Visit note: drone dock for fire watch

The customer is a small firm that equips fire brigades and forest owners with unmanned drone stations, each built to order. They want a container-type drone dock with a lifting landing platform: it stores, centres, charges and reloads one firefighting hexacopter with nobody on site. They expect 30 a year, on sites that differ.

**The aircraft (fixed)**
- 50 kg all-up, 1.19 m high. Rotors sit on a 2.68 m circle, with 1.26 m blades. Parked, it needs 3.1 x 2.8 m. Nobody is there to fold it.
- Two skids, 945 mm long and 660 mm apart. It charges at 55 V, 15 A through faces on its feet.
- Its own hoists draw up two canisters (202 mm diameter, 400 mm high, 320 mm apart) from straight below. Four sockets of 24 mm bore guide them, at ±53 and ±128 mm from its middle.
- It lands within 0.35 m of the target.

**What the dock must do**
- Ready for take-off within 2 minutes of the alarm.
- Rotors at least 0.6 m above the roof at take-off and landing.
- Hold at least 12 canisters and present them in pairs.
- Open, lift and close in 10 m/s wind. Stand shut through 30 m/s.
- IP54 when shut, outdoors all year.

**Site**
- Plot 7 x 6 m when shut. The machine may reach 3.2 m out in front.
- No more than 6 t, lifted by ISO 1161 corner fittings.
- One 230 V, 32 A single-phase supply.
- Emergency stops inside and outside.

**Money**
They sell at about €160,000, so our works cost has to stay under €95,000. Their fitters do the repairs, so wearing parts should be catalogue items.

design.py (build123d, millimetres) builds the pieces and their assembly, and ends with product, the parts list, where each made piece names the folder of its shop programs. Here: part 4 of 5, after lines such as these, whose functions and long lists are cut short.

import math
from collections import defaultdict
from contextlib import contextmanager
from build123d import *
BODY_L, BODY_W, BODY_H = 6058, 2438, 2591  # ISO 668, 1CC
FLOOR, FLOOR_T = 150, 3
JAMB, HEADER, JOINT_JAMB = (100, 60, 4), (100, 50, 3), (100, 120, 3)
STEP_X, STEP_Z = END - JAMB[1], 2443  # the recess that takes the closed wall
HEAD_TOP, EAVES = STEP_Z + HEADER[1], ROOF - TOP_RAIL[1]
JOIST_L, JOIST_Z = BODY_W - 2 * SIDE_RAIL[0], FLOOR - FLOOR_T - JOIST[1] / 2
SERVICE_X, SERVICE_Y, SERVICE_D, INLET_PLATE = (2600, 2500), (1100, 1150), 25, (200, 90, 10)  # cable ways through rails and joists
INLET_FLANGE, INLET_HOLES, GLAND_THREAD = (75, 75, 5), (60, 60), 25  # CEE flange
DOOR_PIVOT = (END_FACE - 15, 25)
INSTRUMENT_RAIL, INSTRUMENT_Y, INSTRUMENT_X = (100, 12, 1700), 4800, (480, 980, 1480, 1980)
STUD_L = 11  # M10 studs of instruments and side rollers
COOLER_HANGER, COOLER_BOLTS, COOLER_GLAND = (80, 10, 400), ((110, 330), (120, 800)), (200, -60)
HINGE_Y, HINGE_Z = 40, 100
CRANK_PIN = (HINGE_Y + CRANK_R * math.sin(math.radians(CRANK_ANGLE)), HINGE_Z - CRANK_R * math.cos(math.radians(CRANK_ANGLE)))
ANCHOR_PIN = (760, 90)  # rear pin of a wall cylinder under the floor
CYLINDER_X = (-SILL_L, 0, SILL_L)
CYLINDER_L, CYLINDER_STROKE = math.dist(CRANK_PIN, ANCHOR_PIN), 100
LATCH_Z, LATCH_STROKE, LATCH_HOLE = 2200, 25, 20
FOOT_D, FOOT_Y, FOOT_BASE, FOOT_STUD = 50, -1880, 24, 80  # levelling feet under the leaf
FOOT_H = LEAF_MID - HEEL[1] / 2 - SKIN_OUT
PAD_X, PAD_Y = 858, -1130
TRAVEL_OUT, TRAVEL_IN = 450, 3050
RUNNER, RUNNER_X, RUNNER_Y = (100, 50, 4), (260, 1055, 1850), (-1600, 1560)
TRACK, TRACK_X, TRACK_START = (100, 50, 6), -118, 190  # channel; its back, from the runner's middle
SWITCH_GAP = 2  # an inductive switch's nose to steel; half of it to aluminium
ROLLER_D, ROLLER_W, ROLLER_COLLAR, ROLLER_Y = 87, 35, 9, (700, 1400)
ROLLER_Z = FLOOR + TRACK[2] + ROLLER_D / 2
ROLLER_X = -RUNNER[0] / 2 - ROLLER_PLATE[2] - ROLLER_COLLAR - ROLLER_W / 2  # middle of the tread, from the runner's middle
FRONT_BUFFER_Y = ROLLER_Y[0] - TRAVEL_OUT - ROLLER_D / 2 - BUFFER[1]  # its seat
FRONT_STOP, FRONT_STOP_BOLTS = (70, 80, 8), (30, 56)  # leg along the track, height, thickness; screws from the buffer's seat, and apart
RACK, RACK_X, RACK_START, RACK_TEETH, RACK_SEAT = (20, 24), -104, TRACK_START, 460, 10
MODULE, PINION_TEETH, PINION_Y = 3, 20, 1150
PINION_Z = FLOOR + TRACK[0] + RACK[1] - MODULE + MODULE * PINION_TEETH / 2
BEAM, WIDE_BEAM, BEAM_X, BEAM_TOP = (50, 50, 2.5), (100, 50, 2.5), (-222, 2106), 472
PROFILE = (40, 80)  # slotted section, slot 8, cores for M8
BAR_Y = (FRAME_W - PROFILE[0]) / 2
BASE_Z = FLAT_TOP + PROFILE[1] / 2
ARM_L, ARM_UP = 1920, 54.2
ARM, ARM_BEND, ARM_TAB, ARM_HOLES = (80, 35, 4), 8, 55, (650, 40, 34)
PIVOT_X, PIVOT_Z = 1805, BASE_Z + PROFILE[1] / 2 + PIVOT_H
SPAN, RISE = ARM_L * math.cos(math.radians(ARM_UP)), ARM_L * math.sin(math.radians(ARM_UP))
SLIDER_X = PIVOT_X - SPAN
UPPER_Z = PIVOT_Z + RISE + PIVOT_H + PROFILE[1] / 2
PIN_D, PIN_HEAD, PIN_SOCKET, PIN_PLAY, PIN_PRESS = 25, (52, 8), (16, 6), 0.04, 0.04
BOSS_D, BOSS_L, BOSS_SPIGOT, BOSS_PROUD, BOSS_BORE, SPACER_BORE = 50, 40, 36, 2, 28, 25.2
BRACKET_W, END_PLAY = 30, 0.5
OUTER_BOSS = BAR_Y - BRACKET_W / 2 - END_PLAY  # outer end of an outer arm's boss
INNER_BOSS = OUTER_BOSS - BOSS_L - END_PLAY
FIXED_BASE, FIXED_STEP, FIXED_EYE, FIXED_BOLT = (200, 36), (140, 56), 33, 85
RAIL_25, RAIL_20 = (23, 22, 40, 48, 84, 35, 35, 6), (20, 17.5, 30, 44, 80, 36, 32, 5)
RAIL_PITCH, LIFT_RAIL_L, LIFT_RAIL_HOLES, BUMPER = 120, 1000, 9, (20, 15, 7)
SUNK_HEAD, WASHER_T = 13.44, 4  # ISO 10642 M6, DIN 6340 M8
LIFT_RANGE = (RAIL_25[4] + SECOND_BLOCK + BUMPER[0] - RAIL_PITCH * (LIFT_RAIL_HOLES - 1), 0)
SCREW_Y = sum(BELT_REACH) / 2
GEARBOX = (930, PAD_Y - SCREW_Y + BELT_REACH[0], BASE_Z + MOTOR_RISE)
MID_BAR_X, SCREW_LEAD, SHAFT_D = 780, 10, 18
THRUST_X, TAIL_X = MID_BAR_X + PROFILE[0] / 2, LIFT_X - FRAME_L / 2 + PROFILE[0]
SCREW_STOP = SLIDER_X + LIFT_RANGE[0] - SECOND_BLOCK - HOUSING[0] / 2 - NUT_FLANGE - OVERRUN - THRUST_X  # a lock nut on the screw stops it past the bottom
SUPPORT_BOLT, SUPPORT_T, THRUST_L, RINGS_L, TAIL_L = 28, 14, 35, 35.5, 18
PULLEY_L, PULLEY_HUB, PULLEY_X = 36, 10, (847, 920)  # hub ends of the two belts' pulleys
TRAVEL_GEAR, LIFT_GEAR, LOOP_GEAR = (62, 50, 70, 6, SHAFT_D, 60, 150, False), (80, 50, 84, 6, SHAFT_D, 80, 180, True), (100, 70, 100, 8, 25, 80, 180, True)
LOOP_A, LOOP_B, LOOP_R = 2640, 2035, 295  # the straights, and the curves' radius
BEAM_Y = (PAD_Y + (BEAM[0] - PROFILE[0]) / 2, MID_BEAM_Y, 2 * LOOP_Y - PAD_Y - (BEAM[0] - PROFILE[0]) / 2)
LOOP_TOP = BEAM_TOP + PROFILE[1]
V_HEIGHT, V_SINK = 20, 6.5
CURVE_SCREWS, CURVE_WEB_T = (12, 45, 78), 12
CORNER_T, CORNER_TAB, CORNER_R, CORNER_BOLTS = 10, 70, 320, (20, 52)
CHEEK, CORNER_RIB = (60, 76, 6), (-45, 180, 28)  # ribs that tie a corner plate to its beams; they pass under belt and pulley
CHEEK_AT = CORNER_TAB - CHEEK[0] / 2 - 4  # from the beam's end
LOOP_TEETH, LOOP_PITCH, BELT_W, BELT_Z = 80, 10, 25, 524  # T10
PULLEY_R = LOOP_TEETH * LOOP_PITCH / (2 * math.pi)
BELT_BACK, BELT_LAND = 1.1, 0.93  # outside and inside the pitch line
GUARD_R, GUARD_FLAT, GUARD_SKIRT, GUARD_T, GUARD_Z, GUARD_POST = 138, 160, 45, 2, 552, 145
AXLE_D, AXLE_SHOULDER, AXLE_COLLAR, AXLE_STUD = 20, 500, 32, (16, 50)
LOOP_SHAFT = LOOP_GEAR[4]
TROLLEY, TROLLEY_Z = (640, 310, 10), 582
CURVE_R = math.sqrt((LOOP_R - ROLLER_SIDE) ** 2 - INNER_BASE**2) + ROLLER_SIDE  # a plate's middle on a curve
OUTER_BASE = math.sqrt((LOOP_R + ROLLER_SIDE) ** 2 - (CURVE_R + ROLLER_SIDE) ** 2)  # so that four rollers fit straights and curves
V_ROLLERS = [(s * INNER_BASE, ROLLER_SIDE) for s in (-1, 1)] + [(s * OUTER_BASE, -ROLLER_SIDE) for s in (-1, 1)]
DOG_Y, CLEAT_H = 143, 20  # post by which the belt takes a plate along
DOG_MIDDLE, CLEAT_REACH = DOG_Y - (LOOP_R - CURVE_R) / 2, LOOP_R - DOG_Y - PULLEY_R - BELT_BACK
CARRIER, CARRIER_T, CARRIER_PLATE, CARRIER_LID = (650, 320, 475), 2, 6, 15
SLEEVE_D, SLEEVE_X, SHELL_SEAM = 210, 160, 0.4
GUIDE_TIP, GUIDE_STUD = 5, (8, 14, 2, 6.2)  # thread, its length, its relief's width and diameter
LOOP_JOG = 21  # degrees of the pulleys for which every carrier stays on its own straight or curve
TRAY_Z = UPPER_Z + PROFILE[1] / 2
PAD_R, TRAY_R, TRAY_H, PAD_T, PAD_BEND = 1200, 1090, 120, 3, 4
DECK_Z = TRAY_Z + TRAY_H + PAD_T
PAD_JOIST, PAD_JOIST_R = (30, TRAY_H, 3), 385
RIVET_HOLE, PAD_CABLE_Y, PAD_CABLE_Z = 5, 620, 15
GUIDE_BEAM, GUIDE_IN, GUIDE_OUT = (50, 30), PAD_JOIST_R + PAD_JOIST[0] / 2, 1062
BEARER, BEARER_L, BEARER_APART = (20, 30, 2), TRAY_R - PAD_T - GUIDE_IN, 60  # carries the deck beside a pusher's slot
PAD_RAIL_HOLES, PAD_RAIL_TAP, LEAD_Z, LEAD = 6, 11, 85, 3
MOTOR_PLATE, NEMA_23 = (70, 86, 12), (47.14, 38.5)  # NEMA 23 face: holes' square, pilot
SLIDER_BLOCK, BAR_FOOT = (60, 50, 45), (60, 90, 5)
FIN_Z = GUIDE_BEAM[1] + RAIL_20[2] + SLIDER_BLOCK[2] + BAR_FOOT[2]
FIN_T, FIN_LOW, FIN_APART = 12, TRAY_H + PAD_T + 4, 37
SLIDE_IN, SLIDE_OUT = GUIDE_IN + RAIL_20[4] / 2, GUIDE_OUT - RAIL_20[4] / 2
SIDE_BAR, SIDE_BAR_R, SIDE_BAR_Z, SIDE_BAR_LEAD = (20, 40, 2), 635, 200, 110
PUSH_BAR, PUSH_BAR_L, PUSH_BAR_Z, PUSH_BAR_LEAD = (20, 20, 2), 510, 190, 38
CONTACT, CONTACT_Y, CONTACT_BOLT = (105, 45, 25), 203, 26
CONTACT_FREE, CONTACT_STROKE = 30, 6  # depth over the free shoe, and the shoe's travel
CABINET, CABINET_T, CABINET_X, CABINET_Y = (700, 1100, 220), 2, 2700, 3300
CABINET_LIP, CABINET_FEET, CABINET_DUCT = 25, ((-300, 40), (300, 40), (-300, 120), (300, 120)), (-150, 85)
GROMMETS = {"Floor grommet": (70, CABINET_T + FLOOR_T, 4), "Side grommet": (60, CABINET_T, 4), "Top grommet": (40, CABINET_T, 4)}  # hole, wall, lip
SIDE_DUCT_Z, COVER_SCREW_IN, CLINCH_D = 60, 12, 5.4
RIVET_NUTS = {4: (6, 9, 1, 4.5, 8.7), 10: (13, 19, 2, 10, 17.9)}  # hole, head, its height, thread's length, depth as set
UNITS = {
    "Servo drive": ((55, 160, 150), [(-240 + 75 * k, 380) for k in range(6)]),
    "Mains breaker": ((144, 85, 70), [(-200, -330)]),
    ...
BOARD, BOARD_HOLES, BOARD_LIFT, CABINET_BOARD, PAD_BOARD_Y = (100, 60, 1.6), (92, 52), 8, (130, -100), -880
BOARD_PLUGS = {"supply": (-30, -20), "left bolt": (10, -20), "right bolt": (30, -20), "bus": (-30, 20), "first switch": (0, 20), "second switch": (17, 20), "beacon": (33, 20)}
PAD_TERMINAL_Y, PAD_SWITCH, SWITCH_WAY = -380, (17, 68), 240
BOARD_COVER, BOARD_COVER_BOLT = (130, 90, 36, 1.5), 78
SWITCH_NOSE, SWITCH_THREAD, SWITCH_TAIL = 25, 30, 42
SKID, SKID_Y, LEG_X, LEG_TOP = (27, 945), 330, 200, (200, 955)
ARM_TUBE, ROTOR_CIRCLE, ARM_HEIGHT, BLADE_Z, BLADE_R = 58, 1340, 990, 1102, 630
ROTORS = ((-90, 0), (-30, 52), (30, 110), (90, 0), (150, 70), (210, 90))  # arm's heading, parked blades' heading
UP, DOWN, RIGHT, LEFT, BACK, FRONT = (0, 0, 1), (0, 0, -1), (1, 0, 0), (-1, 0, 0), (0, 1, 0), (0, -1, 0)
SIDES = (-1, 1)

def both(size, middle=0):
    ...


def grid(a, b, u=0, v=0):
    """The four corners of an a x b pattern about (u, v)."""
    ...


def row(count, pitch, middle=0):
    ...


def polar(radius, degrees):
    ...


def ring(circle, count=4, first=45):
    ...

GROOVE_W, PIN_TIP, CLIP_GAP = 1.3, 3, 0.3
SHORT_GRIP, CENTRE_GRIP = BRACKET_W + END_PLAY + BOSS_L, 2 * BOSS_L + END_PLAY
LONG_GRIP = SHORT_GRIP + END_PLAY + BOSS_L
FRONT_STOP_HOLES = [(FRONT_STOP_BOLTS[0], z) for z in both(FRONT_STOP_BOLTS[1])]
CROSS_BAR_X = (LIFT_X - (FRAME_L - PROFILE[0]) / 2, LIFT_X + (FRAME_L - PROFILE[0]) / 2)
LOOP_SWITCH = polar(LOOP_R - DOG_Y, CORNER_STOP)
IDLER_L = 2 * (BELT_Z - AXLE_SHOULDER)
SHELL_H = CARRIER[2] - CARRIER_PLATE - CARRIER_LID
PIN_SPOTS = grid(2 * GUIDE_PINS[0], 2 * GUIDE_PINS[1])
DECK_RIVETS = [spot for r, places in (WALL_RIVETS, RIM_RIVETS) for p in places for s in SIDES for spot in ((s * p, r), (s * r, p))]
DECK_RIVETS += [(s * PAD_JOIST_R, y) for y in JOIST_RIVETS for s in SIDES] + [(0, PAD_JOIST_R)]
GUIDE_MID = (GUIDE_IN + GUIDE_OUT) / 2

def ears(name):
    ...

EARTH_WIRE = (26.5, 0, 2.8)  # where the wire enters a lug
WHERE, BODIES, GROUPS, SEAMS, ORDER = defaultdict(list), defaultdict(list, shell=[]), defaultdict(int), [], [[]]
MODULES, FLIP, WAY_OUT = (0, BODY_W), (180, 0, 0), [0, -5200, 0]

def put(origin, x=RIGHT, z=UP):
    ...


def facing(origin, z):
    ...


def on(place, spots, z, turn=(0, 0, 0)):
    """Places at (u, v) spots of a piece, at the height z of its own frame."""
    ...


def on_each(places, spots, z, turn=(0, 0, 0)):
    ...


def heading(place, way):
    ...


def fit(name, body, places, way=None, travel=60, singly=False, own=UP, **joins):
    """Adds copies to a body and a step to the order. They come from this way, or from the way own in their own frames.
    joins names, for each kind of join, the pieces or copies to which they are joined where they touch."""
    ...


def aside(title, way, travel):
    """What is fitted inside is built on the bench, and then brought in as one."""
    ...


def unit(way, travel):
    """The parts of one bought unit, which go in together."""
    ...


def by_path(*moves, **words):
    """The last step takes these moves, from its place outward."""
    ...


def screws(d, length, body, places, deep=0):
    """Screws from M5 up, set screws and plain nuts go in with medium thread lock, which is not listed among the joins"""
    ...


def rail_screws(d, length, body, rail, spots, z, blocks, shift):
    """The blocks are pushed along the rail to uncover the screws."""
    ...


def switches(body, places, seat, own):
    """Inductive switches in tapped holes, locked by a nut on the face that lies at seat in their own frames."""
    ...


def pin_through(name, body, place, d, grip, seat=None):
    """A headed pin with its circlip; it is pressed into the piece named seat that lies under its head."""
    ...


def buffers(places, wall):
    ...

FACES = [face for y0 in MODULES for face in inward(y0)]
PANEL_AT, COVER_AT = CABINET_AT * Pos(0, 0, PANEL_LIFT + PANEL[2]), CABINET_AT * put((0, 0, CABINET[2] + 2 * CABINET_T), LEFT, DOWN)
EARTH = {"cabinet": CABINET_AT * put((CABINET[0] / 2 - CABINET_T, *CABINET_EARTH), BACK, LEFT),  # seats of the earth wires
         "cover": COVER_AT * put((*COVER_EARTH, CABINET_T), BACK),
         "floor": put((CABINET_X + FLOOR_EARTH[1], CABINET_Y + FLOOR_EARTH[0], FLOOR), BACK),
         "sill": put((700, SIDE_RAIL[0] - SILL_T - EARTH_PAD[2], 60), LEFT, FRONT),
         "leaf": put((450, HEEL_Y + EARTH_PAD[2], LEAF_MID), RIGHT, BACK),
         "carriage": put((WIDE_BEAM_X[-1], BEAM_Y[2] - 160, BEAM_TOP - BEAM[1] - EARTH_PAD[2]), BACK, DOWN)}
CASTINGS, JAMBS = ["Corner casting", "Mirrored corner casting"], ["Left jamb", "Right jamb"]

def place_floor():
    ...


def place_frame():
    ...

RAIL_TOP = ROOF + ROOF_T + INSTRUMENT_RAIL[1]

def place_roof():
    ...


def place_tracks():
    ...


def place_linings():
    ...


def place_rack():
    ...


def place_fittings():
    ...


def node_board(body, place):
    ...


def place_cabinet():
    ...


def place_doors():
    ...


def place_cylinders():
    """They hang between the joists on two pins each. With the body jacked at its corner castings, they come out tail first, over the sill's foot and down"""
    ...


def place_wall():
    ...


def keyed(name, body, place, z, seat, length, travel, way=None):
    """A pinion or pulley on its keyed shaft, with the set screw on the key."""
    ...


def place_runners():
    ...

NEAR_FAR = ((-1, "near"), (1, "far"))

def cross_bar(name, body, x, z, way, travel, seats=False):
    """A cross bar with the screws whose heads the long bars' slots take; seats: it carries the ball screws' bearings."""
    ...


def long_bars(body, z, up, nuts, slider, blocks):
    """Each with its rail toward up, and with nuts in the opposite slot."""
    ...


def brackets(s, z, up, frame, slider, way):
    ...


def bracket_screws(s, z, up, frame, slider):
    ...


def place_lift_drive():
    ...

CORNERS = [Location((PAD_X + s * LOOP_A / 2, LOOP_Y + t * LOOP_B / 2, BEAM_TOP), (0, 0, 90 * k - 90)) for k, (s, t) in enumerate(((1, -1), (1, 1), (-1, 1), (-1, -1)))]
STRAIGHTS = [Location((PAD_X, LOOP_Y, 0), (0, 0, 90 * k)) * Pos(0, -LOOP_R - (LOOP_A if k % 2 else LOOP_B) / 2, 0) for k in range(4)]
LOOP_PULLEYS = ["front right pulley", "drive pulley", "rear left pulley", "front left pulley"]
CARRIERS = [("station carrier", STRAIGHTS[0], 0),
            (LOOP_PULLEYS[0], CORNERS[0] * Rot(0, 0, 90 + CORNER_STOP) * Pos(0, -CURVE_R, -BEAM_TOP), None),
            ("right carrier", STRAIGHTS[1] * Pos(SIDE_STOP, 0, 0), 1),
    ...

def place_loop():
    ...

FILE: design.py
def place_corners():
    for k, (corner, body) in enumerate(zip(CORNERS, LOOP_PULLEYS)):
        pulley = corner * Pos(0, 0, AXLE_SHOULDER - BEAM_TOP)
        with aside("corner", (1 if k < 2 else -1, 0, 0), 150):
            plate = fit("Drive plate" if k == 1 else "Idler plate", "carriage", [corner])
            fit("Curve web", "carriage", [corner], travel=20, weld=plate)
            inner, rib = LOOP_R - PROFILE[0] / 2, (CHEEK[2] - CHEEK[0]) / 2 - CHEEK_AT
            cheeks = [corner * put((inner, -CHEEK_AT, 0), FRONT, LEFT), corner * put((-CHEEK_AT, inner, 0), RIGHT, FRONT)]
            cheeks = fit("Corner cheek", "carriage", cheeks, UP, 20, weld=plate)
            fit("Corner rib", "carriage", [corner * put((0, rib, 0), RIGHT, FRONT), corner * put((rib, 0, 0), BACK, RIGHT)], UP, 20, weld=plate + cheeks)
            fit("Curved V rail", "carriage", [corner * Pos(0, 0, PROFILE[1])], travel=20)
            screws(6, 25, "carriage", on(corner, [polar(LOOP_R, a) for a in CURVE_SCREWS], PROFILE[1] + V_HEIGHT - V_SINK))
            if k == 1:
                face = corner * Pos(0, 0, -CORNER_T)
                with unit(DOWN, 100):
                    fit("Loop gearmotor", "carriage", [face])
                    fit("Loop gear shaft", body, [face])
                screws(8, 25, "carriage", on(corner, ring(LOOP_GEAR[2]), 0))
                keyed("Loop pulley", body, pulley, 4, LOOP_SHAFT / 2 + 3, 10, 60)
                fit("Guard post", "carriage", on(corner, [(0, -GUARD_POST)], 0), travel=20)
            else:
                fit("Idler axle", "carriage", [corner])
                fit("Nut M16", "carriage", on(corner, [(0, 0)], -CORNER_T, FLIP))
                fit("Idler pulley", body, [pulley], travel=80)
                fit(f"Circlip {AXLE_D}", "carriage", [pulley * Pos(0, 0, IDLER_L + CLIP_GAP + 0.05)], travel=30)


DOG_SCREW = 80
INDEX_Z = TROLLEY_Z + TROLLEY[2] - DOG_SCREW - SWITCH_GAP - SWITCH_NOSE - BEAM_TOP  # the index switch sees the tip of each dog's screw


def place_switch():
    switches("carriage", on(CORNERS[0], [LOOP_SWITCH], INDEX_Z), -INDEX_Z - CORNER_T, DOWN)


def place_carriers():
    for body, place, straight in CARRIERS:
        cleat = place * Pos(0, (CURVE_R if straight is None else LOOP_R) - PULLEY_R - BELT_BACK, BELT_Z)
        fit("Belt cleat", body, [cleat], travel=40, own=FRONT)
        fit("Drive dog", body, on(cleat, [(0, -CLEAT_REACH)], CLEAT_H / 2))
        for spot in V_ROLLERS:
            fit("V roller", body, on(place, [spot], TROLLEY_Z), travel=20, own=BACK if spot[1] > 0 else FRONT)
        fit("Trolley plate", body, [place * Pos(0, 0, TROLLEY_Z)])
        fit("Nut M10", body, on(place, V_ROLLERS, TROLLEY_Z + TROLLEY[2]), travel=20)
        screws(8, DOG_SCREW, body, on(cleat, [(0, -CLEAT_REACH)], TROLLEY_Z + TROLLEY[2] - BELT_Z))
        floor = TROLLEY_Z + TROLLEY[2] + CARRIER_PLATE
        with aside("carrier", UP, 30):
            bottom = fit("Carrier bottom", body, on(place, [(0, 0)], floor - CARRIER_PLATE), rests=["Trolley plate"])
            fit("Carrier sleeve", body, on(place, [(s * SLEEVE_X, 0) for s in SIDES], floor), weld=["Carrier bottom", "Carrier top"])
            fit("Carrier shell", body, on(place, [(0, 0)], floor), travel=SHELL_H + 20, weld=["Carrier bottom", "Carrier top"])
            fit("Carrier top", body, on(place, [(0, 0)], floor + SHELL_H))
            fit("Guide pin", body, on(place, PIN_SPOTS, floor + SHELL_H + CARRIER_LID), travel=30)
        fit("Canister", body, on(place, [(s * SLEEVE_X, 0) for s in SIDES], floor), travel=SHELL_H + 20, rests=bottom)


def place_front_stops():
    for x in RUNNER_X:
        stop = Pos(x + TRACK_X, FRONT_BUFFER_Y, ROLLER_Z)
        with aside("front stop", FRONT, 80):
            fit("Front stop", "shell", [stop])
            buffers([facing((x + ROLLER_X, FRONT_BUFFER_Y, ROLLER_Z), BACK)], FRONT_STOP[2])
        screws(6, 16, "shell", [stop * facing((-FRONT_STOP[2], y, z), LEFT) for y, z in FRONT_STOP_HOLES])


CROSSING = (SLIDER_X + SPAN / 2, PIVOT_Z + RISE / 2)


def pin_at(s, x, z, out=BAR_Y + BRACKET_W / 2):
    return facing((x, PAD_Y + s * out, z), (0, s, 0))


def place_arms():
    for s, side in NEAR_FAR:
        with aside("scissor", UP, 200):
            for kind, opens, lean, start in (("inner", -s, -1, INNER_BOSS), ("outer", s, 1, OUTER_BOSS - BOSS_L)):
                body, along = f"{side} {kind} arm", Vector(lean * SPAN, 0, RISE).normalized()
                arm = put((CROSSING[0], PAD_Y + s * start + opens * BOSS_PROUD, CROSSING[1]), along, along.cross(Vector(0, opens, 0)))
                bosses = [arm * put((x, -BOSS_PROUD, 0), RIGHT, BACK) for x in row(3, ARM_L / 2)]
                with aside("arm", (0, s, 0), 60):
                    web = fit("Scissor arm", body, [arm])
                    bosses_in = fit("Arm boss", body, bosses, weld=web)
                    fit("Arm doubler", body, [arm * put((t * ARM_L / 2, ARM[2], 0), (-t, 0, 0), BACK) for t in SIDES], weld=web + bosses_in)
                    fit("Arm bush", body, bosses, press=bosses_in)
            pin_through("Centre pin", body, pin_at(s, *CROSSING, OUTER_BOSS), PIN_D, CENTRE_GRIP)
            brackets(s, BASE_Z, 1, "carriage", f"{side} slider", (0, s, 0))
            pin_ends(s, PIVOT_Z, "carriage", f"{side} slider", PIVOT_X)
        bracket_screws(s, BASE_Z, 1, "carriage", f"{side} slider")


def pin_ends(s, z, frame, slider, inner_x):
    """Pins a pair of arm ends to their brackets; a spacer stands beside the inner arm."""
    for x, body, bracket in ((PIVOT_X, frame, "Fixed bracket"), (SLIDER_X, slider, "Slide bracket")):
        if x == inner_x:
            fit("Arm spacer", body, [pin_at(s, x, z, OUTER_BOSS - BOSS_L)], RIGHT if x == PIVOT_X else LEFT, 110)
        pin_through("Long pin" if x == inner_x else "Short pin", body, pin_at(s, x, z), PIN_D, LONG_GRIP if x == inner_x else SHORT_GRIP, bracket)


PAD_SIDES = [Location((PAD_X, PAD_Y, TRAY_Z), (0, 0, 90 * k)) for k in range(4)]
BARS = ["right bar", "rear pusher", "left bar", "front pusher"]
BAR_AT = [SIDE_BAR_R + SIDE_BAR_LEAD, SLIDE_IN] * 2
PAD_BOARD_AT, PAD_TERMINALS_AT = [PAD_SIDES[0] * put((GUIDE_IN, y, TRAY_H / 2), BACK, RIGHT) for y in (PAD_BOARD_Y, PAD_TERMINAL_Y)]
PAD_SWITCH_R = SLIDE_IN - SLIDER_BLOCK[0] / 2 - SWITCH_NOSE - SWITCH_GAP / 2


def place_guide(side, bar, r):
    rail, top = side * Pos(GUIDE_MID, 0, GUIDE_BEAM[1]), side * Pos(r, 0, FIN_Z)
    motor = side * put((GUIDE_OUT + MOTOR_PLATE[2], 0, LEAD_Z), BACK, LEFT)
    with unit(UP, 150):
        fit("Bar rail", "pad", [rail])
        carriage = fit("Bar rail block", bar, [rail * Pos(r - GUIDE_MID, 0, 0)])
    rail_screws(5, 20, "pad", rail, row(PAD_RAIL_HOLES, RAIL_PITCH), RAIL_20[1] - 7, carriage, 60 if r == SLIDE_IN else 0)
    fit("Screw bush", "pad", [side * facing((GUIDE_IN, 0, LEAD_Z), RIGHT)], travel=15, press=["Pad joist", "Pad header"])
    with aside("slider", UP, 100):
        fit("Slider block", bar, [top * Pos(0, 0, -BAR_FOOT[2] - SLIDER_BLOCK[2] / 2)])
        fit("Lead nut", bar, [side * facing((r + SLIDER_BLOCK[0] / 2, 0, LEAD_Z), RIGHT)], travel=40)
    with unit(heading(side, RIGHT), GUIDE_OUT - GUIDE_IN + 40):
        fit("Bar stepper", "pad", [motor])
        fit("Lead screw", f"{bar} screw", [motor])
    screws(5, 20, "pad", on(motor, grid(NEMA_23[0], NEMA_23[0]), MOTOR_PLATE[2]))
    with aside("bar", UP, 60):
        foot = fit("Bar foot", bar, [top])
        if "pusher" in bar:
            fins = fit("Pusher fin", bar, on(side, [(r, s * FIN_APART) for s in SIDES], 0), weld=foot)
            tube_at = side * put((r - PUSH_BAR_LEAD, 0, PUSH_BAR_Z), BACK)
            fit("Pusher bar", bar, [tube_at], own=BACK, weld=fins)
            pads = [side * put((r - PUSH_BAR_LEAD, s * CONTACT_Y, PUSH_BAR_Z), BACK, RIGHT) for s in SIDES]
            fit("Contact block", bar, on_each(pads, [(0, 0)], (PUSH_BAR[0] + CONTACT[2]) / 2))
            fit("Charging contact", bar, on_each(pads, [(0, 0)], -PUSH_BAR[0] / 2, FLIP))
            screws(5, 55, bar, on_each(pads, [(s * CONTACT_BOLT, 0) for s in SIDES], PUSH_BAR[0] / 2 + CONTACT[2]))
        else:
            fin = fit("Side fin", bar, [side * Pos(r, 0, 0)], weld=foot)
            fit("Side bar", bar, [side * put((r - SIDE_BAR_LEAD, 0, SIDE_BAR_Z), BACK)], weld=fin)
    screws(5, 55, bar, on(top, grid(*RAIL_20[5:7]), 0), 100)


def place_pad():
    with aside("pad", UP, 150):
        for x in CROSS_BAR_X:
            cross_bar("End bar", "pad", x, UPPER_Z, UP, 100)
        long_bars("pad", UPPER_Z, -1, both(2 * PAD_JOIST_R, PAD_X), "upper slider", (0,))
        for s, side in NEAR_FAR:
            brackets(s, UPPER_Z, -1, "pad", f"{side} upper slider", DOWN)
            bracket_screws(s, UPPER_Z, -1, "pad", f"{side} upper slider")
            washers = [Pos(PIVOT_X + t * FIXED_BOLT, PAD_Y + s * BAR_Y, TRAY_Z) for t in SIDES]
            fit("Large washer M8", "pad", washers, travel=25)
            fit("Lock nut M8", "pad", on_each(washers, [(0, 0)], WASHER_T), travel=25)
        with aside("tray", UP, 30):
            joists = [side * put((PAD_JOIST_R, 0, TRAY_H / 2), FRONT) for side in PAD_SIDES]
            fit("Pad joist", "pad", joists[:1])
            fit("Pad header", "pad", joists[1::2], travel=TRAY_H + 10, weld=["Pad joist"])
            fit("Pad joist", "pad", joists[2:3], travel=TRAY_H + 10)
            fit("Tray wall", "pad", PAD_SIDES, travel=TRAY_H + 10, singly=True, weld=["Tray wall", "Pad joist"])
            fit("Guide beam", "pad", on_each(PAD_SIDES, [(0, 0)], GUIDE_BEAM[1] / 2), DOWN, weld=["Tray wall", "Pad joist", "Pad header"])
            fit("Motor plate", "pad", [side * put((GUIDE_OUT, 0, LEAD_Z), BACK, RIGHT) for side in PAD_SIDES], UP, 100, weld=["Guide beam"])
            bearers = [(GUIDE_IN + BEARER_L / 2, s * BEARER_APART) for s in SIDES]
            fit("Deck bearer", "pad", on_each(PAD_SIDES[1::2], bearers, TRAY_H - BEARER[1] / 2), weld=["Tray wall", "Pad header"])
        screws(8, 14, "pad", on(Pos(), grid(2 * PAD_JOIST_R, 2 * BAR_Y, PAD_X, PAD_Y), TRAY_Z + PAD_JOIST[2]), TRAY_H)
        for side, bar, r in zip(PAD_SIDES, BARS, BAR_AT):
            place_guide(side, bar, r)
        switches("pad", [side * facing((PAD_SWITCH_R, *PAD_SWITCH), RIGHT) for side in PAD_SIDES[1::2]], GUIDE_IN - PAD_JOIST[0] - PAD_SWITCH_R, DOWN)
        ways = [facing((x, s * y, PAD_CABLE_Z + 5), RIGHT) for x in both(2 * PAD_JOIST_R, -PAD_JOIST[0] / 2) for s in SIDES for y in (PAD_CABLE_Y, SWITCH_WAY)]
        fit("Pad conduit", "pad", [PAD_SIDES[0] * way for way in ways], travel=40, glue=["Pad joist"])
        head, lugs, feet = RIVET_NUTS[4][2], [(0, v) for v in ears("Terminal row")], [(s * BOARD_COVER_BOLT, 0) for s in SIDES]
        fit("Rivet nut M4", "pad", on(PAD_TERMINALS_AT, lugs, 0) + on(PAD_BOARD_AT, feet, 0), travel=15)
        fit("Terminal row", "pad", on(PAD_TERMINALS_AT, [(0, 0)], head))
        screws(4, 12, "pad", on(PAD_TERMINALS_AT, lugs, head + 2))
        node_board("pad", PAD_BOARD_AT)
        fit("Board cover", "pad", on(PAD_BOARD_AT, [(0, 0)], head))
        screws(4, 12, "pad", on(PAD_BOARD_AT, feet, head + BOARD_COVER[3]))
        for side in PAD_SIDES[::2]:
            fit("Deck half", "pad", on(side, [(0, 0)], TRAY_H))
            by_path([0, 0, 20], heading(side, (0, PAD_R + 50, 0)))  # its ramp passes over the tray
        fit("Pad rim", "pad", PAD_SIDES, singly=True, own=RIGHT)
        fit("Deck rivet", "pad", on_each(PAD_SIDES[::2], DECK_RIVETS, TRAY_H + PAD_T), travel=20)
    by_path([130, 0, 15], [0, -1300, 0])  # under the header, and past the arms' ends
    for s, side in NEAR_FAR:
        pin_ends(s, PIVOT_Z + RISE, "pad", f"{side} upper slider", SLIDER_X)


def place_aircraft():
    deck = Pos(PAD_X, PAD_Y, DECK_Z)
    with unit(UP, 200):
        fit("Drone airframe", "pad", [deck])
        fit("Drone foot", "pad", [deck * Rot(0, 0, turn) * Pos(s * LEG_X, SKID_Y, 0) for turn in (0, 180) for s in SIDES], rests=["Deck half"])
        fit("Drone skid", "pad", [deck * Pos(0, s * SKID_Y, 22) for s in SIDES])
        for k, (arm, blades) in enumerate(ROTORS):
            fit("Drone rotor" if k % 2 else "Counter rotor", "pad", on(deck, [polar(ROTOR_CIRCLE, arm)], BLADE_Z, (0, 0, blades)))


for stage in (place_floor, place_frame, place_roof, place_tracks, place_doors, place_linings, place_rack, place_cabinet, place_cylinders, place_fittings, place_wall):
    stage()
with aside("carriage", FRONT, ROLLER_Y[1] + 400):
    for stage in (place_runners, place_lift_drive, place_loop, place_carriers, place_switch):
        stage()
for stage in (place_front_stops, place_arms, place_pad, place_aircraft):
    stage()


# ======== What each piece is
STEEL, SHEET_STEEL, STRONG_STEEL, PIN_STEEL, STAINLESS = "mild steel S235", "steel DC01", "structural steel S355", "alloy steel 42CrMo4", "stainless steel 303"
SHEET_ALUMINIUM, ALUMINIUM, EXTRUDED = "aluminium 5052-H32", "aluminium 6061-T6", "aluminium 6063-T6"
PALE, GREY, GREEN, BEIGE, YELLOW, WHITE = [f"#{colour} paint" for colour in ("b4bfc0", "969c9d", "12a012", "cfc4b8", "e6ad0c", "f4f4f4")]
ANODISED, ZINC = "aluminium", "zinc steel"
MADE = [
    (STEEL, PALE, ["Side rail", "Inlet plate", "End rail", "Top rail", "Corner post", "Corner filler", "Door post", *JAMBS, "Joint jamb", "Header", "Frame side",
                   "Frame head", "Left frieze", "Right frieze", "Sill", "Floor joist", "Short joist", "End wall panel", "Vented wall panel", "Rear wall panel",
                   "Roof end", "Joint strip", "Six-hole plate", "Cargo door", "Door stile", "Door rail", "Door brace", "Instrument rail", "Cooler hanger", "Button plate", "Leaf toe",
                   "Leaf edge", "Leaf rib", "Wheel rib", "Leaf stile", "Anchor beam", "Earth pad"]),
    (STRONG_STEEL, PALE, ["Floor plate", "Cabinet floor plate", "Leaf heel", "Fork lug", "Crank pad", "Crank", "Wheel knuckle", "Sill lug"]),
    (SHEET_STEEL, PALE, ["Roof panel", "Inner skin", "Outer skin", "Middle outer skin", "End outer skin", "Cabinet", "Cabinet cover"]),
    (STEEL, GREEN, ["Track", "Rack track", "Track stop", "Front stop", "Runner", "Runner cap", "Castor pad", "Near cross flat", "Far cross flat", "Thrust block", "Roller plate",
                    "Guide plate", "Drive bracket", "Lift bracket"]),
    (STEEL, BEIGE, ["Frame post", "Cross beam", "Wide beam", "Narrow beam", "Stub beam"]),
    (STEEL, GREY, ["Loop cleat", "Arm boss", "Idler plate", "Drive plate", "Curve web", "Corner cheek", "Corner rib"]),
    (STRONG_STEEL, GREY, ["Scissor arm", "Arm doubler"]),
    (STEEL, ZINC, ["Lift nut strip", "Arm spacer", "Cabinet panel"]),
    (STRONG_STEEL, ZINC, ["Lower slider", "Upper slider"]),
    (PIN_STEEL, ZINC, ["Wall pin", "Short pin", "Long pin", "Centre pin", "Idler axle"]),
    (STAINLESS, "stainless steel", ["Guide pin", "Long loop strip", "Short loop strip"]),
    (EXTRUDED, ANODISED, ["Long bar", "End bar", "Middle bar", "Long loop beam", "Short loop beam"]),
    (ALUMINIUM, ANODISED, ["Fixed bracket", "Slide bracket", "Nut housing", "Slider block", "Trolley plate"]),
    (SHEET_ALUMINIUM, PALE, ["Carrier shell", "Carrier bottom", "Carrier top", "Pad rim"]),
    (EXTRUDED, PALE, ["Carrier sleeve"]),
    (SHEET_ALUMINIUM, GREY, ["Pulley guard", "Tray wall", "Motor plate", "Board cover"]),
    (EXTRUDED, GREY, ["Pad joist", "Pad header", "Guide beam", "Deck bearer"]),
    (SHEET_ALUMINIUM, WHITE, ["Deck half"]),
    (STRONG_STEEL, YELLOW, ["Bar foot", "Side fin", "Pusher fin", "Side bar", "Pusher bar"]),
    (ALUMINIUM, YELLOW, ["Contact block"]),
    ("FR4", "green plastic", ["Node board"]),
]
PITCHES = {3: 0.5, 4: 0.7, 5: 0.8, 6: 1, 8: 1.25, 10: 1.5, 16: 2}


def thread(male, d, span, spots=((0, 0),), pitch=None):
    return [{"male": male, "d": d, "pitch": pitch or PITCHES[d], "from": [u, v, span[0]], "to": [u, v, span[1]]} for u, v in spots]


def set_screw_thread(bore, hub, z):
    return [{"male": False, "d": 6, "pitch": 1, "from": [hub / 2, 0, z], "to": [bore / 2, 0, z]}]


def bought(name, material, finish, grams, threads=(), **words):
    return {"bought": name, "material": material, "finish": finish, "grams": grams, **({"threads": threads} if threads else {}), **words}


def gear_threads(gear):
    return thread(False, gear[3], (0, -16), ring(gear[2]))


def block_threads(size):
    return thread(False, size[7], (size[2], size[2] - size[7] - 2), grid(*size[5:7]))


STUD = thread(True, 10, (0, -STUD_L))
TRAVEL_MOTOR = "servo gearmotor 230 V 400 W 3000 rpm with brake and absolute encoder, planetary gearbox 50:1"
LIFT_MOTOR = "servo gearmotor 230 V 750 W 3000 rpm with brake and absolute encoder, right-angle gearbox 16:1"
LOOP_MOTOR = "servo gearmotor 230 V 750 W 3000 rpm with brake and absolute encoder, right-angle gearbox 50:1"
CYLINDER = "electric cylinder 25 kN, stroke 100, self-locking trapezoidal screw, servo 230 V 400 W with brake and absolute encoder"
STEPPER = "closed-loop stepper NEMA 23, 48 V 3 A 2 N m, with driver and lead screw Tr12x3"
BALL_SCREW, RACK_SET = "ball screw 25 x 10, rolled, ends machined, with flanged nut", "rack and pinion set, module 3, 20 x 24, hardened"
THRUST_UNIT = "flanged bearing unit, bore 20, with two sealed angular-contact ball bearings"
RAIL_25_NAME, RAIL_20_NAME = "profile rail and carriage 25, standard", "profile rail and carriage 20, standard"
BELT_NAME, LATCH = "timing belt 25 T10, steel cord, joined, with seven welded cleats", "lock bolt 24 V 8 W, stroke 25, thrown by its spring, drawn by its motor"
CASTOR, DRONE = "fixed castor 75 x 45, polyurethane, 400 kg", "firefighting hexacopter with two canisters"
HINGE_NAME, LOCK = "container door hinge, weld-on", "container door lock bar with guides and keepers, weld-on"
WEATHER, BEACON = "weather station 24 V 1 W, RS-485", "beacon 24 V 5 W, red"
STOP = "emergency stop station 68 x 68, 2 NC"
UNIT_NAMES = {
    "Servo drive": ("servo drive 230 V 750 W, 12 A peak, with safe torque off, brake output and braking resistor 40 W", 1100),
    "Mains breaker": ("isolator, residual-current breaker 230 V 32 A and surge protector", 900),
    "Branch breakers": ("four miniature circuit breakers 230 V on a busbar: C16, C10, C6, C6", 480),
    "Drive contactor": ("contactor 230 V 32 A, coil 24 V", 450),
    "Safety relay": ("safety relay 24 V, two channels", 200),
    "Terminal row": ("terminal row 32 A with fuses and earth terminals", 400),
    "Control supply": ("power supply 230 V to 24 V 20 A with battery charger", 1300),
    "Stepper supply": ("power supply 230 V to 48 V 10 A", 1300),
    "Charger": ("drone battery charger 230 V to 55 V 15 A, output off until enabled by CAN", 900),
    "Gateway": ("gateway 24 V 6 W with CAN, RS-485, Ethernet and 4G", 350),
    "Backup battery": ("lead battery 24 V 12 Ah with fuse", 7500),
}
PIECES = {name: {"folder": name.lower().replace(" ", "_").replace("-", "_"), "material": material, "finish": finish} for material, finish, names in MADE for name in names}
PIECES["Guide pin"]["threads"] = thread(True, 8, (-GUIDE_STUD[2], -GUIDE_STUD[1]))
PIECES["Carrier top"]["threads"] = thread(False, 8, (0, CARRIER_LID), PIN_SPOTS)
for kind, standard in (("Cap screw", "ISO4762"), ("Button screw", "ISO7380"), ("Countersunk screw", "ISO10642"), ("Set screw", "ISO4026")):
    PIECES |= {name: {"bought": f"{standard} {name.split()[-1]}", "finish": ZINC} for name in WHERE if name.startswith(kind)}
PIECES |= {name: bought(text, "ABS", "#5c6266 plastic", grams) for name, (text, grams) in UNIT_NAMES.items()}
PIECES |= {name: bought(f"membrane grommet for a {hole} mm hole, {wall} mm panel", "rubber", "black rubber", hole / 5, flexible=True) for name, (hole, wall, lip) in GROMMETS.items()}
PIECES |= {f"Rivet nut M{d}": bought(f"blind rivet nut M{d}, flat head, sheet {grip}, steel", "steel", ZINC, grams, thread(False, d, (RIVET_NUTS[d][3] - RIVET_NUTS[d][4], -RIVET_NUTS[d][4])), set=True)
           for d, grip, grams in ((4, "0.5-3", 1.4), (10, "3.5-6", 11))}
PIECES |= {
    "Lock nut M6": {"bought": "ISO7040 M6"},
    "Lock nut M8": {"bought": "ISO7040 M8"},
    "Washer M6": {"bought": "ISO7089 M6"},
    "Clinch stud": {"bought": "STUD M6x16"},
    "Clinch nut": {"bought": "CLINCH M4"},
    "Large washer M8": bought("thick washer DIN 6340 M8, 23 x 4, hardened", "steel", "blackened steel", 11.3),
    "Earth lug": bought("insulated cable lug for a stud M6, crimped on 6 mm2", "copper, tinned", "tin", 2),
    "Shear sleeve": bought("precision steel tube 14 x 2.5, 90 long", "steel", ZINC, 62),
    "Door seal": bought("hollow sponge door seal 18 x 11, EPDM, joined to a frame", "rubber EPDM", "#a4adae rubber", 500),
    "Cooler lining": bought("sandwich panel 40 mm, steel-faced, 1054 x 2212, cut for two ducts", "steel", PALE, 20800),
    "Nut M10": {"bought": "ISO4032 M10"},
    "Nut M16": {"bought": "ISO4032 M16"},
    "Nut M20": {"bought": "ISO4035 M20x1.5"},
    "Panel standoff": {"bought": "STANDOFF M6x12"},
    "Slot nut": bought("sliding T-nut M8 for slot 8, steel", "steel", ZINC, 12.6, thread(False, 8, (1.2, -6.4))),
    "Board standoff": bought("hexagon standoff M3 x 8, male-female", "brass", "brass", 1.5, thread(True, 3, (0, -5)) + thread(False, 3, (BOARD_LIFT, 1))),
    "Guard post": bought("hexagon standoff M6 x 80, male-female", "steel", ZINC, 53, thread(True, 6, (0, -9)) + thread(False, 6, (GUARD_Z - BEAM_TOP, GUARD_Z - BEAM_TOP - 14))),
    "Drive dog": bought("spacer tube 8.4 x 16, 48 long", "steel", ZINC, 55),
    "Screw key": bought("key steel 6 x 6, 70 long", "steel", "steel", 20),
    "Bearing nut": bought("bearing lock nut M20 x 1, self-locking", "steel", "blackened steel", 32, thread(False, 20, (0, 9), pitch=1)),
    "Circlip 20": bought("shaft circlip DIN 471 20 x 1.2, groove 19 x 1.3", "spring steel", "blackened steel", 1.3, flexible=True),
    "Circlip 25": bought("shaft circlip DIN 471 25 x 1.2, groove 23.9 x 1.3", "spring steel", "blackened steel", 1.9, flexible=True),
    "Deck rivet": bought("blind rivet 4.8 x 12, dome, aluminium, grip 6 to 8", "aluminium", "aluminium", 1.2, set=True),
    "Wall bush": bought("wrapped bush 20 x 23 x 20, PTFE-lined", "steel", "bronze", 15),
    "Arm bush": bought("wrapped bush 25 x 28 x 40, PTFE-lined", "steel", "bronze", 38),
    "Screw bush": bought("flanged bush 8 x 10 x 5.5, polymer", "acetal (POM)", "black plastic", 0.4),
    "Rail conduit": bought("cable conduit 25 x 1, PVC, 100 long", "PVC", "grey plastic", 10),
    "Joist conduit": bought("cable conduit 25 x 1, PVC, 50 long", "PVC", "grey plastic", 5),
    "Jamb conduit": bought("cable conduit 16 x 1, PVC, 30 long", "PVC", "grey plastic", 2),
    "Pad conduit": bought("cable conduit 25 x 1, PVC, 30 long", "PVC", "grey plastic", 3),
    "Corner casting": bought("corner casting ISO 1161, left", "cast steel", PALE, 10500),
    "Mirrored corner casting": bought("corner casting ISO 1161, right", "cast steel", PALE, 10500),
    "Rear lining": bought("sandwich panel 40 mm, steel-faced, 1137 x 2212", "steel", PALE, 23300),
    "End lining": bought("sandwich panel 40 mm, steel-faced, 1054 x 2212", "steel", PALE, 21400),
    "Side gasket": bought("hollow sponge seal 20 x 14, EPDM, 2265 long", "rubber EPDM", "#a4adae rubber", 200),
    "Head gasket": bought("hollow sponge seal 20 x 14, EPDM, 5504 long", "rubber EPDM", "#a4adae rubber", 480),
    "Sill gasket": bought("sponge seal strip 20 x 6, EPDM, 5544 long", "rubber EPDM", "#a4adae rubber", 250),
    "Door hinge lugs": bought(HINGE_NAME, "steel", PALE, 350),

    "Door hinge blade": bought(HINGE_NAME, "steel", PALE, 1300),
    "Lock bar": bought(LOCK, "steel", PALE, 4500),
    "Lock guide": bought(LOCK, "steel", PALE, 350),
    "Lock catch": bought(LOCK, "steel", PALE, 135),
    "Lock keeper": bought(LOCK, "steel", PALE, 330),
    "Wall cylinder": bought(CYLINDER, "aluminium", ANODISED, 13000),
    "Wall cylinder rod": bought(CYLINDER, "steel", "chrome", 3500),
    "Wall latch": bought(LATCH, "stainless steel", "stainless steel", 130, thread(True, 24, (0, -20), pitch=1.5)),
    "Wall latch bolt": bought(LATCH, "stainless steel", "stainless steel", 60),
    "Leaf foot": bought("steel machine foot, base 50, on a stud M10, 80 long", "steel", ZINC, 160, thread(True, 10, (FOOT_H - FOOT_BASE - FOOT_STUD, FOOT_H - FOOT_BASE))),
    "Buffer": bought("rubber buffer 40 x 30, stud M8 x 23", "rubber", "black rubber", 70, thread(True, 8, (0, -23))),
    "Rail bumper": bought("rubber bumper 20 x 15 with steel washer, for M6", "rubber", "#8a9091 rubber", 7),
    "Air conditioner": bought("air conditioner 230 V 1500 W, ducted, with heater and thermal cut-out", "steel", PALE, 48000,
                              thread(False, 8, (0, -20), [(x, y) for x in COOLER_BOLTS[0] for y in COOLER_BOLTS[1]])),
    "Anemometer": bought("cup anemometer 24 V 0.5 W, RS-485", "ASA", "white plastic", 450, STUD),
    "Rain sensor": bought("rain sensor 24 V 1 W, RS-485", "ASA", "#c9c4c0 plastic", 250, STUD),
    "Weather mast": bought(WEATHER, "ASA", "#1b7fa6 plastic", 200, STUD),
    "Weather shield": bought(WEATHER, "ASA", "#1b7fa6 plastic", 500),
    "Weather cap": bought(WEATHER, "ASA", "white plastic", 150),
    "Beacon base": bought(BEACON, "PC", "#c9c4c0 plastic", 250, STUD),
    "Beacon ring": bought(BEACON, "PC", "black plastic", 100),
    "Beacon dome": bought(BEACON, "PC", "#e01010 plastic", 90),
    "Stop button box": bought(STOP, "PC", "yellow plastic", 150),
    "Stop button": bought(STOP, "PC", "red plastic", 40),
    "Mains inlet": bought("CEE flange inlet 230 V 32 A, IP67, with flange gasket", "PA6", "blue plastic", 260),
    "Cable gland": bought("cable gland M25, IP68, with an insert for three cables", "PA6", "grey plastic", 20, thread(True, GLAND_THREAD, (0, -9), pitch=1.5)),
    "Proximity switch": bought("inductive switch M12, 24 V, PNP", "brass", "nickel", 25, thread(True, 12, (SWITCH_NOSE, -SWITCH_THREAD), pitch=1)),
    "Switch nut": bought("lock nut M12 x 1, 4 thick", "brass", "nickel", 4.6, thread(False, 12, (0, 4), pitch=1)),
    "Leak sensor": bought("water and temperature sensor 24 V 0.3 W, RS-485, self-adhesive", "ABS", "black plastic", 35),
    "Castor fork": bought(CASTOR, "steel", GREEN, 750),
    "Castor wheel": bought(CASTOR, "polyurethane", "#12a012 plastic", 650),
    "Track roller": bought("track roller bearing 87 x 35 on stud M20 x 1.5, sealed", "steel", "steel", 1600, thread(True, 20, (-8, -25), pitch=1.5)),
    "Side roller": bought("track roller bearing 22 x 12 on stud M10, sealed", "steel", "steel", 65, STUD),
    "V roller": bought("V roller bearing 36 on eccentric stud M10, sealed", "steel", "steel", 95, thread(True, 10, (6, 21))),
    "Rack": bought(RACK_SET, "steel", GREEN, 14200),
    "Pinion": bought(RACK_SET, "steel", "blackened steel", 480, set_screw_thread(SHAFT_D, 40, PULLEY_HUB / 2)),
    "Travel gearmotor": bought(TRAVEL_MOTOR, "aluminium", GREY, 3100, gear_threads(TRAVEL_GEAR)),
    "Travel gear shaft": bought(TRAVEL_MOTOR, "steel", "steel", 180),
    "Lift gearmotor": bought(LIFT_MOTOR, "aluminium", GREY, 7200, gear_threads(LIFT_GEAR)),
    "Lift gear shaft": bought(LIFT_MOTOR, "steel", "steel", 260),
    "Loop gearmotor": bought(LOOP_MOTOR, "aluminium", GREY, 9500, gear_threads(LOOP_GEAR)),
    "Loop gear shaft": bought(LOOP_MOTOR, "steel", "steel", 490),
    "Lift rail": bought(RAIL_25_NAME, "steel", "steel", 3200),
    "Lift rail block": bought(RAIL_25_NAME, "steel", "steel", 510, block_threads(RAIL_25)),
    "Bar rail": bought(RAIL_20_NAME, "steel", "steel", 1500),
    "Bar rail block": bought(RAIL_20_NAME, "steel", "steel", 300, block_threads(RAIL_20)),
    "Ball screw": bought(BALL_SCREW, "steel", "steel", 4000, thread(True, 20, (THRUST_L, 45), pitch=1) + thread(True, 20, (SCREW_STOP, SCREW_STOP - 12), pitch=1)),
    "Ball nut": bought(BALL_SCREW, "steel", "steel", 572),
    "Thrust bearing": bought(THRUST_UNIT, "steel", "blackened steel", 580),
    "Thrust rings": bought(THRUST_UNIT, "steel", "steel", 170),
    "Tail bearing": bought("flanged bearing unit, bore 20, with one floating sealed ball bearing", "steel", "blackened steel", 480),
    "Lift pulley": bought("timing pulley 24 teeth HTD 8M x 20, bore 18 with keyway", "steel", "steel", 560, set_screw_thread(SHAFT_D, 40, PULLEY_HUB / 2)),
    "Short lift belt": bought("timing belt 840 HTD 8M x 20", "rubber", "black rubber", 95, flexible=True),
    "Long lift belt": bought("timing belt 1304 HTD 8M x 20", "rubber", "black rubber", 150, flexible=True),
    "Idler pulley": bought("timing pulley 80 teeth T10 x 25, idler with two sealed ball bearings 6204", "aluminium", ANODISED, 1900),
    "Loop pulley": bought("timing pulley 80 teeth T10 x 25, bore 25 with keyway", "aluminium", ANODISED, 1700, set_screw_thread(LOOP_SHAFT, 50, 4)),
    "Loop belt": bought(BELT_NAME, "polyurethane", "#9aa0a1 rubber", 1250, flexible=True),
    "Belt cleat": bought(BELT_NAME, "polyurethane", "#9aa0a1 plastic", 28, thread(False, 8, both(CLEAT_H), [(0, -CLEAT_REACH)])),
    "Long V rail": bought("V rail 44 x 20, hardened and ground, 2640 long", "steel", "steel", 12800),
    "Short V rail": bought("V rail 44 x 20, hardened and ground, 2035 long", "steel", "steel", 9900),
    "Curved V rail": bought("V rail 44 x 20, hardened and ground, 90 degrees at radius 295", "steel", "steel", 2250),
    "Bar stepper": bought(STEPPER, "steel", "#8a14a0 paint", 1250, thread(False, 5, (0, -12), grid(NEMA_23[0], NEMA_23[0]))),
    "Lead screw": bought(STEPPER, "steel", "steel", 520),
    "Lead nut": bought(STEPPER, "bronze", "bronze", 65, thread(True, 20, (0, -30), pitch=1.5)),
    "Charging contact": bought(f"sprung charging contact 60 V 30 A in an insulating case, stroke {CONTACT_STROKE}, 40 N at half stroke", "PA6", "#3c4448 plastic", 150,
                               thread(False, 5, (0, 12), [(s * CONTACT_BOLT, 0) for s in SIDES])),
    "Canister": bought("extinguishing canister, 4 kg", "steel", GREY, 4000, prop=True),
    "Drone airframe": bought(DRONE, "aluminium", "#a3a9aa paint", 40000, prop=True),
    "Drone foot": bought(DRONE, "PA6", "#6f93b5 plastic", 400, prop=True),
    "Drone skid": bought(DRONE, "aluminium", "#a3a9aa paint", 400, prop=True),
    "Drone rotor": bought(DRONE, "PA6", "#b4bcbd plastic", 430, prop=True),
    "Counter rotor": bought(DRONE, "PA6", "#b4bcbd plastic", 430, prop=True),
}

# ======== How it moves
WALL_SHUT, CARRIAGE_OUT, LIFT_LOW = -90, -TRAVEL_OUT, LIFT_RANGE[0]
DOOR_SWING, LOCK_SWING = (161.5, 128.5, 128.5, 161.5), 176  # until a blade meets its post or its neighbour; an ISO door's cranked hinge goes on to 270
PINION_FEED, BELT_FEED = math.radians(MODULE * PINION_TEETH / 2), math.radians(PULLEY_R)  # mm a degree


def joint(name, kind, base, moves, at, axis, span=None, **words):
    return {"name": name, "type": kind, "on": base, "moves": moves, "at": list(at), "axis": list(axis), **({"range": list(span)} if span else {}), **words}


def pin_loop(a, b, at, axis):
    return {"between": [a, b], "at": list(at), "axis": list(axis)}


def copy_on(body, name):
    return next(copy for copy in BODIES[body] if copy.rpartition("-")[0] == name)


def couple(follows, drive, between, **words):
    return {"follows": follows, "drive": drive, "between": list(between), **words}


def drive(name, by, rated, peak, speed, brake=True):
    return {"joint": name, "by": list(by), "rated": rated, "peak": peak, "speed": speed, "brake": brake}


JOINTS = [
    joint("wall", "hinge", "shell", "wall", (0, HINGE_Y, HINGE_Z), RIGHT, (WALL_SHUT, 0), after={"lift": LIFT_LOW, "carriage": TRAVEL_IN}),
    joint("carriage", "slide", "shell", "carriage", (RUNNER_X[1], ROLLER_Y[0], ROLLER_Z), BACK, (CARRIAGE_OUT, TRAVEL_IN), after={"lift": LIFT_LOW}),
    joint("pinion", "hinge", "carriage", "pinion", (RUNNER_X[1] + RACK_X, PINION_Y, PINION_Z), LEFT),
    joint("lift shaft", "hinge", "carriage", "lift shaft", GEARBOX, RIGHT),
    joint("pad", "hinge", "near outer arm", "pad", (PIVOT_X, PAD_Y - BAR_Y, PIVOT_Z + RISE), BACK),
]
LOOPS, STOPS = [], []
COUPLES = [couple("pinion", "carriage", ["Pinion-1", "Rack-1"], ratio=1 / PINION_FEED, unit=True)]
# Three cylinders share the wall's rating, which holds with the wall down; their lever falls from 67 to 31 as it shuts. One of them is named
DRIVES = [drive("wall", ["Wall cylinder-2", "Wall cylinder rod-2"], 4800, 7200, 3),
          drive("carriage", ["Travel gearmotor-1", "Travel gear shaft-1"], 1900, 3800, 150),
          drive("lift", ["Lift gearmotor-1", "Lift gear shaft-1"], 19000, 38000, 31),
          drive("loop", ["Loop gearmotor-1", "Loop gear shaft-1"], 110, 250, 68)]
for k, x in enumerate(CYLINDER_X, 1):
    JOINTS += [joint(f"barrel {k}", "hinge", "shell", f"barrel {k}", (x, *ANCHOR_PIN), RIGHT),
               joint(f"rod {k}", "slide", f"barrel {k}", f"rod {k}", (x, *ANCHOR_PIN), heading(WHERE["Wall cylinder"][k - 1], RIGHT), (0, CYLINDER_STROKE))]
    LOOPS.append(pin_loop(f"rod {k}", "wall", (x, *CRANK_PIN), RIGHT))
for k, (s, side) in enumerate(((-1, "left"), (1, "right")), 1):
    JOINTS.append(joint(f"{side} bolt", "slide", "shell", f"{side} bolt", (s * STEP_X, JAMB[0] / 2, LATCH_Z), (-s, 0, 0), (0, LATCH_STROKE)))
    DRIVES.append(drive(f"{side} bolt", [f"Wall latch-{k}", f"Wall latch bolt-{k}"], 15, 30, 25, False))
for k, ((y, dy), swing) in enumerate(zip(FACES, DOOR_SWING), 1):
    JOINTS += [joint(f"door {k}", "hinge", "shell", f"door {k}", (DOOR_PIVOT[0], y + dy * DOOR_PIVOT[1], BODY_H / 2), (0, 0, -dy), (0, swing), after={f"lock {k}": 90}, holds_by="hand"),
               joint(f"lock {k}", "hinge", f"door {k}", f"lock {k}", WHERE["Lock bar"][k - 1].position, (0, 0, dy), (0, LOCK_SWING), holds_by="hand")]
for k, (s, side) in enumerate(NEAR_FAR):
    y, top, lift = PAD_Y + s * BAR_Y, PIVOT_Z + RISE, "lift" if s < 0 else "far slider"
    JOINTS += [joint(lift, "slide", "carriage", f"{side} slider", (SLIDER_X, y, BASE_Z), RIGHT, LIFT_RANGE, after={"carriage": CARRIAGE_OUT}),
               joint(f"{side} screw", "hinge", "carriage", f"{side} screw", (THRUST_X, PAD_Y + s * SCREW_Y, BASE_Z), LEFT),
               joint(f"{side} outer arm", "hinge", f"{side} slider", f"{side} outer arm", (SLIDER_X, y, PIVOT_Z), BACK),
               joint(f"{side} inner arm", "hinge", "carriage", f"{side} inner arm", (PIVOT_X, y, PIVOT_Z), BACK),
               joint(f"{side} upper slider", "slide", "pad", f"{side} upper slider", (SLIDER_X, y, top), RIGHT, LIFT_RANGE)]
    LOOPS += [pin_loop(f"{side} outer arm", f"{side} inner arm", (CROSSING[0], y, CROSSING[1]), BACK),
              pin_loop(f"{side} inner arm", f"{side} upper slider", (SLIDER_X, y, top), BACK)]
    COUPLES.append(couple(f"{side} screw", lift, [copy_on(f"{side} screw", "Ball screw"), copy_on(f"{side} slider", "Ball nut")], ratio=360 / SCREW_LEAD, unit=True))
    STOPS += [{"joint": lift, "at": LIFT_RANGE[0], "between": [f"Lift rail block-{2 * k + 2}", f"Rail bumper-{2 * k + 1}"]},
              {"joint": lift, "at": 0, "between": [f"Lift rail block-{2 * k + 1}", f"Rail bumper-{2 * k + 2}"]}]
LOOPS.append(pin_loop("far outer arm", "pad", (PIVOT_X, PAD_Y + BAR_Y, PIVOT_Z + RISE), BACK))
COUPLES.append(couple("lift shaft", "near screw", ["Lift pulley-4", "Lift pulley-3"], belt="Short lift belt-1"))
STOPS += [{"joint": "carriage", "at": CARRIAGE_OUT, "between": ["Track roller-3", "Buffer-5"]}, {"joint": "carriage", "at": TRAVEL_IN, "between": ["Runner cap-2", "Buffer-2"]}]
for k, (corner, body) in enumerate(zip(CORNERS, LOOP_PULLEYS)):
    JOINTS.append(joint("loop" if k == 1 else body, "hinge", "carriage", body, corner.position, UP, (-180, 180)))
    if k != 1:
        COUPLES.append(couple(body, "loop", [copy_on(body, "Idler pulley"), "Loop pulley-1"], belt="Loop belt-1"))
for body, place, straight in CARRIERS:
    if straight is not None:
        along = (STRAIGHTS[straight].inverse() * place).position.X
        span = both((LOOP_B if straight % 2 else LOOP_A) - 2 * OUTER_BASE, -along)
        JOINTS.append(joint(body, "slide", "carriage", body, (place * Pos(0, 0, LOOP_TOP)).position, heading(place, RIGHT), span))
        COUPLES.append(couple(body, "loop", [copy_on(body, "Belt cleat"), "Loop pulley-1"], ratio=BELT_FEED, belt="Loop belt-1"))
for k, (side, bar, r) in enumerate(zip(PAD_SIDES, BARS, BAR_AT), 1):
    at, out = (side * Pos(r, 0, LEAD_Z)).position, heading(side, RIGHT)
    JOINTS += [joint(bar, "slide", "pad", bar, at, out, (SLIDE_IN - r, SLIDE_OUT - r)), joint(f"{bar} screw", "hinge", "pad", f"{bar} screw", at, heading(side, LEFT))]
    COUPLES.append(couple(f"{bar} screw", bar, [f"Lead screw-{k}", f"Lead nut-{k}"], ratio=360 / LEAD, unit=True))
    DRIVES.append(drive(bar, [f"Bar stepper-{k}", f"Lead screw-{k}"], 400, 900, 60, False))
    STOPS += [{"joint": bar, "at": SLIDE_IN - r, "between": [f"Bar rail block-{k}", f"Pad {'joist' if k % 2 else 'header'}-{(k + 1) // 2}"]},
              {"joint": bar, "at": SLIDE_OUT - r, "between": [f"Bar rail block-{k}", f"Motor plate-{k}"]}]


def bars_at(r):
    return {bar: r - start for bar, start in zip(BARS, BAR_AT)}


SHOW = [
    {"move": bars_at(SLIDE_IN) | {"carriage": CARRIAGE_OUT}, "seconds": 1},
    {"move": {"loop": -LOOP_JOG}, "seconds": 0.5},
    {"move": {"loop": LOOP_JOG}, "seconds": 1},
    {"move": {"loop": 0}, "seconds": 0.5},
    {"move": {"lift": LIFT_LOW}, "seconds": 1.5},
    {"move": {"carriage": TRAVEL_IN}, "seconds": 1.5},
    {"move": {"wall": WALL_SHUT}, "seconds": 1},
    {"move": {"wall": 0}, "seconds": 1},
    {"move": {"carriage": CARRIAGE_OUT}, "seconds": 1.5},
    {"move": {"lift": 0}, "seconds": 1.5},
    {"move": bars_at(SLIDE_OUT), "seconds": 1},
]


# ======== Cables, all
def run(body, d, *corners):
    """Stations along straight runs between corners, which are rounded to four diameters."""
    points = [Vector(corner) for corner in corners]
    ways = [(b - a).normalized() for a, b in zip(points, points[1:])]
    stations = [(points[0], ways[0])]
    for point, before, after in zip(points[1:], ways, ways[1:]):
        reach = 4 * d * math.tan(math.radians(before.get_angle(after)) / 2)
        stations += [(point - before * reach, before), (point + after * reach, after)]
    return [[body, [round(c, 2) for c in point], [round(c, 4) for c in way]] for point, way in [*stations, (points[-1], ways[-1])]]


def cable(d, finish, *runs):
    return {"d": d, "finish": finish, "through": [station for body, *corners in runs for station in run(body, d, *corners)]}


def terminal(name, k=0, side=-1, u=0):
    """A point on the lower or upper terminal strip of a unit in the cabinet."""
    (w, h, deep), spots = UNITS[name]
    return tuple((PANEL_AT * Pos(spots[k][0] + u, spots[k][1] + side * (h / 2 - 9), deep - 12)).position)


def board_plug(name):
    return tuple((PANEL_AT * Pos(CABINET_BOARD) * Pos(*BOARD_PLUGS[name], BOARD_LIFT + BOARD[2] + 4)).position)


def pad_terminal(k, side=-1):
    """Straight out of a terminal on the pad's joist."""
    y, z = PAD_TERMINAL_Y + row(10, 9)[k], TRAY_H / 2 + 16 * side
    return [(GUIDE_IN + 34, y, z), (PAD_LOOM_X, y, z)]


def to_pad_board(name, x):
    """Along the joist, and up under the cover to a plug."""
    y, z = PAD_BOARD_Y + BOARD_PLUGS[name][0], TRAY_H / 2 + BOARD_PLUGS[name][1]
    return [(x, y, 5), (GUIDE_IN + 31, y, 5), (GUIDE_IN + 31, y, z), (GUIDE_IN + BOARD_LIFT + BOARD[2] + 4, y, z)]


LOOM_X, DUCT = CABINET_X + 200, (CABINET_X + CABINET_DUCT[1], CABINET_Y + CABINET_DUCT[0])
UNDER = FLOOR / 2
ORANGE, BLACK, DULL, GREEN_YELLOW = "#e07018 rubber", "black rubber", "#8a9091 rubber", "#9cc21a rubber"


def down_from(start, dx, dy, z):
    """From a terminal to the front of the cabinet, and down over its floor duct."""
    x, y = DUCT[0] + dx, DUCT[1] + dy
    return [start, (LOOM_X, *start[1:]), (LOOM_X, y, FLOOR + 150), (x, y, FLOOR + 110 if z > FLOOR else FLOOR + 70), (x, y, z)]


def link(d, a, b):
    return cable(d, BLACK, ("shell", a, (LOOM_X, *a[1:]), (LOOM_X, *b[1:]), b))


def forward(start, dx, dy, lane, dz, hole):
    """Under the floor, through the middle rails, and on to the joists' cable way."""
    x, z = SERVICE_X[hole] + lane, UNDER + dz
    return [*down_from(start, dx, dy, z), (x, DUCT[1] + dy - 200, z), (x, BODY_W - 200, z), (x, SERVICE_Y[hole] + lane, JOIST_Z + dz)]


def out_of_side(start, k):
    """Through the cabinet's side and along the floor to the fixed end of the rolling loop."""
    x, z, y = DUCT[0] + (k % 2 - 0.5) * 14, FLOOR + SIDE_DUCT_Z + (k // 2 - 1) * 13, CHAIN_Y + 70 + 14 * k
    lane = CHAIN_X + 14 * k
    return [start, (LOOM_X, *start[1:]), (LOOM_X, DUCT[1] + 60, z + 90), (x, DUCT[1] - 60, z), (x, y, z), (x - 200, y, FLOOR + 8), (lane, y, FLOOR + 8), (lane, CHAIN_Y, FLOOR + 8)]


def out_of_top(start, dy):
    return [start, (LOOM_X, *start[1:]), (LOOM_X, DUCT[1] + dy, FLOOR + CABINET[1] - 110), (DUCT[0], DUCT[1] + dy, FLOOR + CABINET[1] - 60)]


def outdoors(start, lane):
    """Under the floor, and out through the gland in the rear sill."""
    return [*down_from(start, -22, 2 * lane, UNDER), (SERVICE_X[1] + lane, DUCT[1] + 400, UNDER), (SERVICE_X[1] + lane, OUTSIDE, UNDER)]


def to_roof(start, lane, x, radius):
    up, y, z = SERVICE_X[1] + lane, OUTSIDE - 40, EAVES + lane
    return cable(5, BLACK, ("shell", *outdoors(start, lane), (up, y, 400), (up, y, z), (x, y, z), (x, y, RAIL_TOP + 20), (x, INSTRUMENT_Y + radius, RAIL_TOP + 20)))


def to_lug(name):
    """Straight into the barrel of an earth lug."""
    return [tuple((EARTH[name] * Pos(EARTH_WIRE) * Pos(x, 0, 1)).position) for x in (40, 0)]


def on_carriage(k, *onward):
    lane, y = CHAIN_X + 14 * k, BEAM_Y[2] - 100
    return ("carriage", (lane, y - 40, CHAIN_TOP), (lane, y + 40, CHAIN_TOP), (lane, y + 40, LOOM_Z), *onward)


def on_arm(lean, along, offset):
    return CROSSING[0] + lean * along * SPAN / ARM_L, PAD_Y - offset, CROSSING[1] + along * RISE / ARM_L


def on_pad(*corners, k=0):
    return [tuple((PAD_SIDES[k] * Pos(corner)).position) for corner in corners]


CHAIN_X, CHAIN_Y, CHAIN_TOP, LOOM_Z = 1950, 2700, 290, 410
GLAND = (WHERE["Air conditioner"][0] * Pos(COOLER_GLAND[0], -10, COOLER_GLAND[1])).position
HOME, OUTSIDE, PAD_LOOM_X = tuple(WHERE["Proximity switch"][0].position), 2 * BODY_W + 60, GUIDE_IN + 90
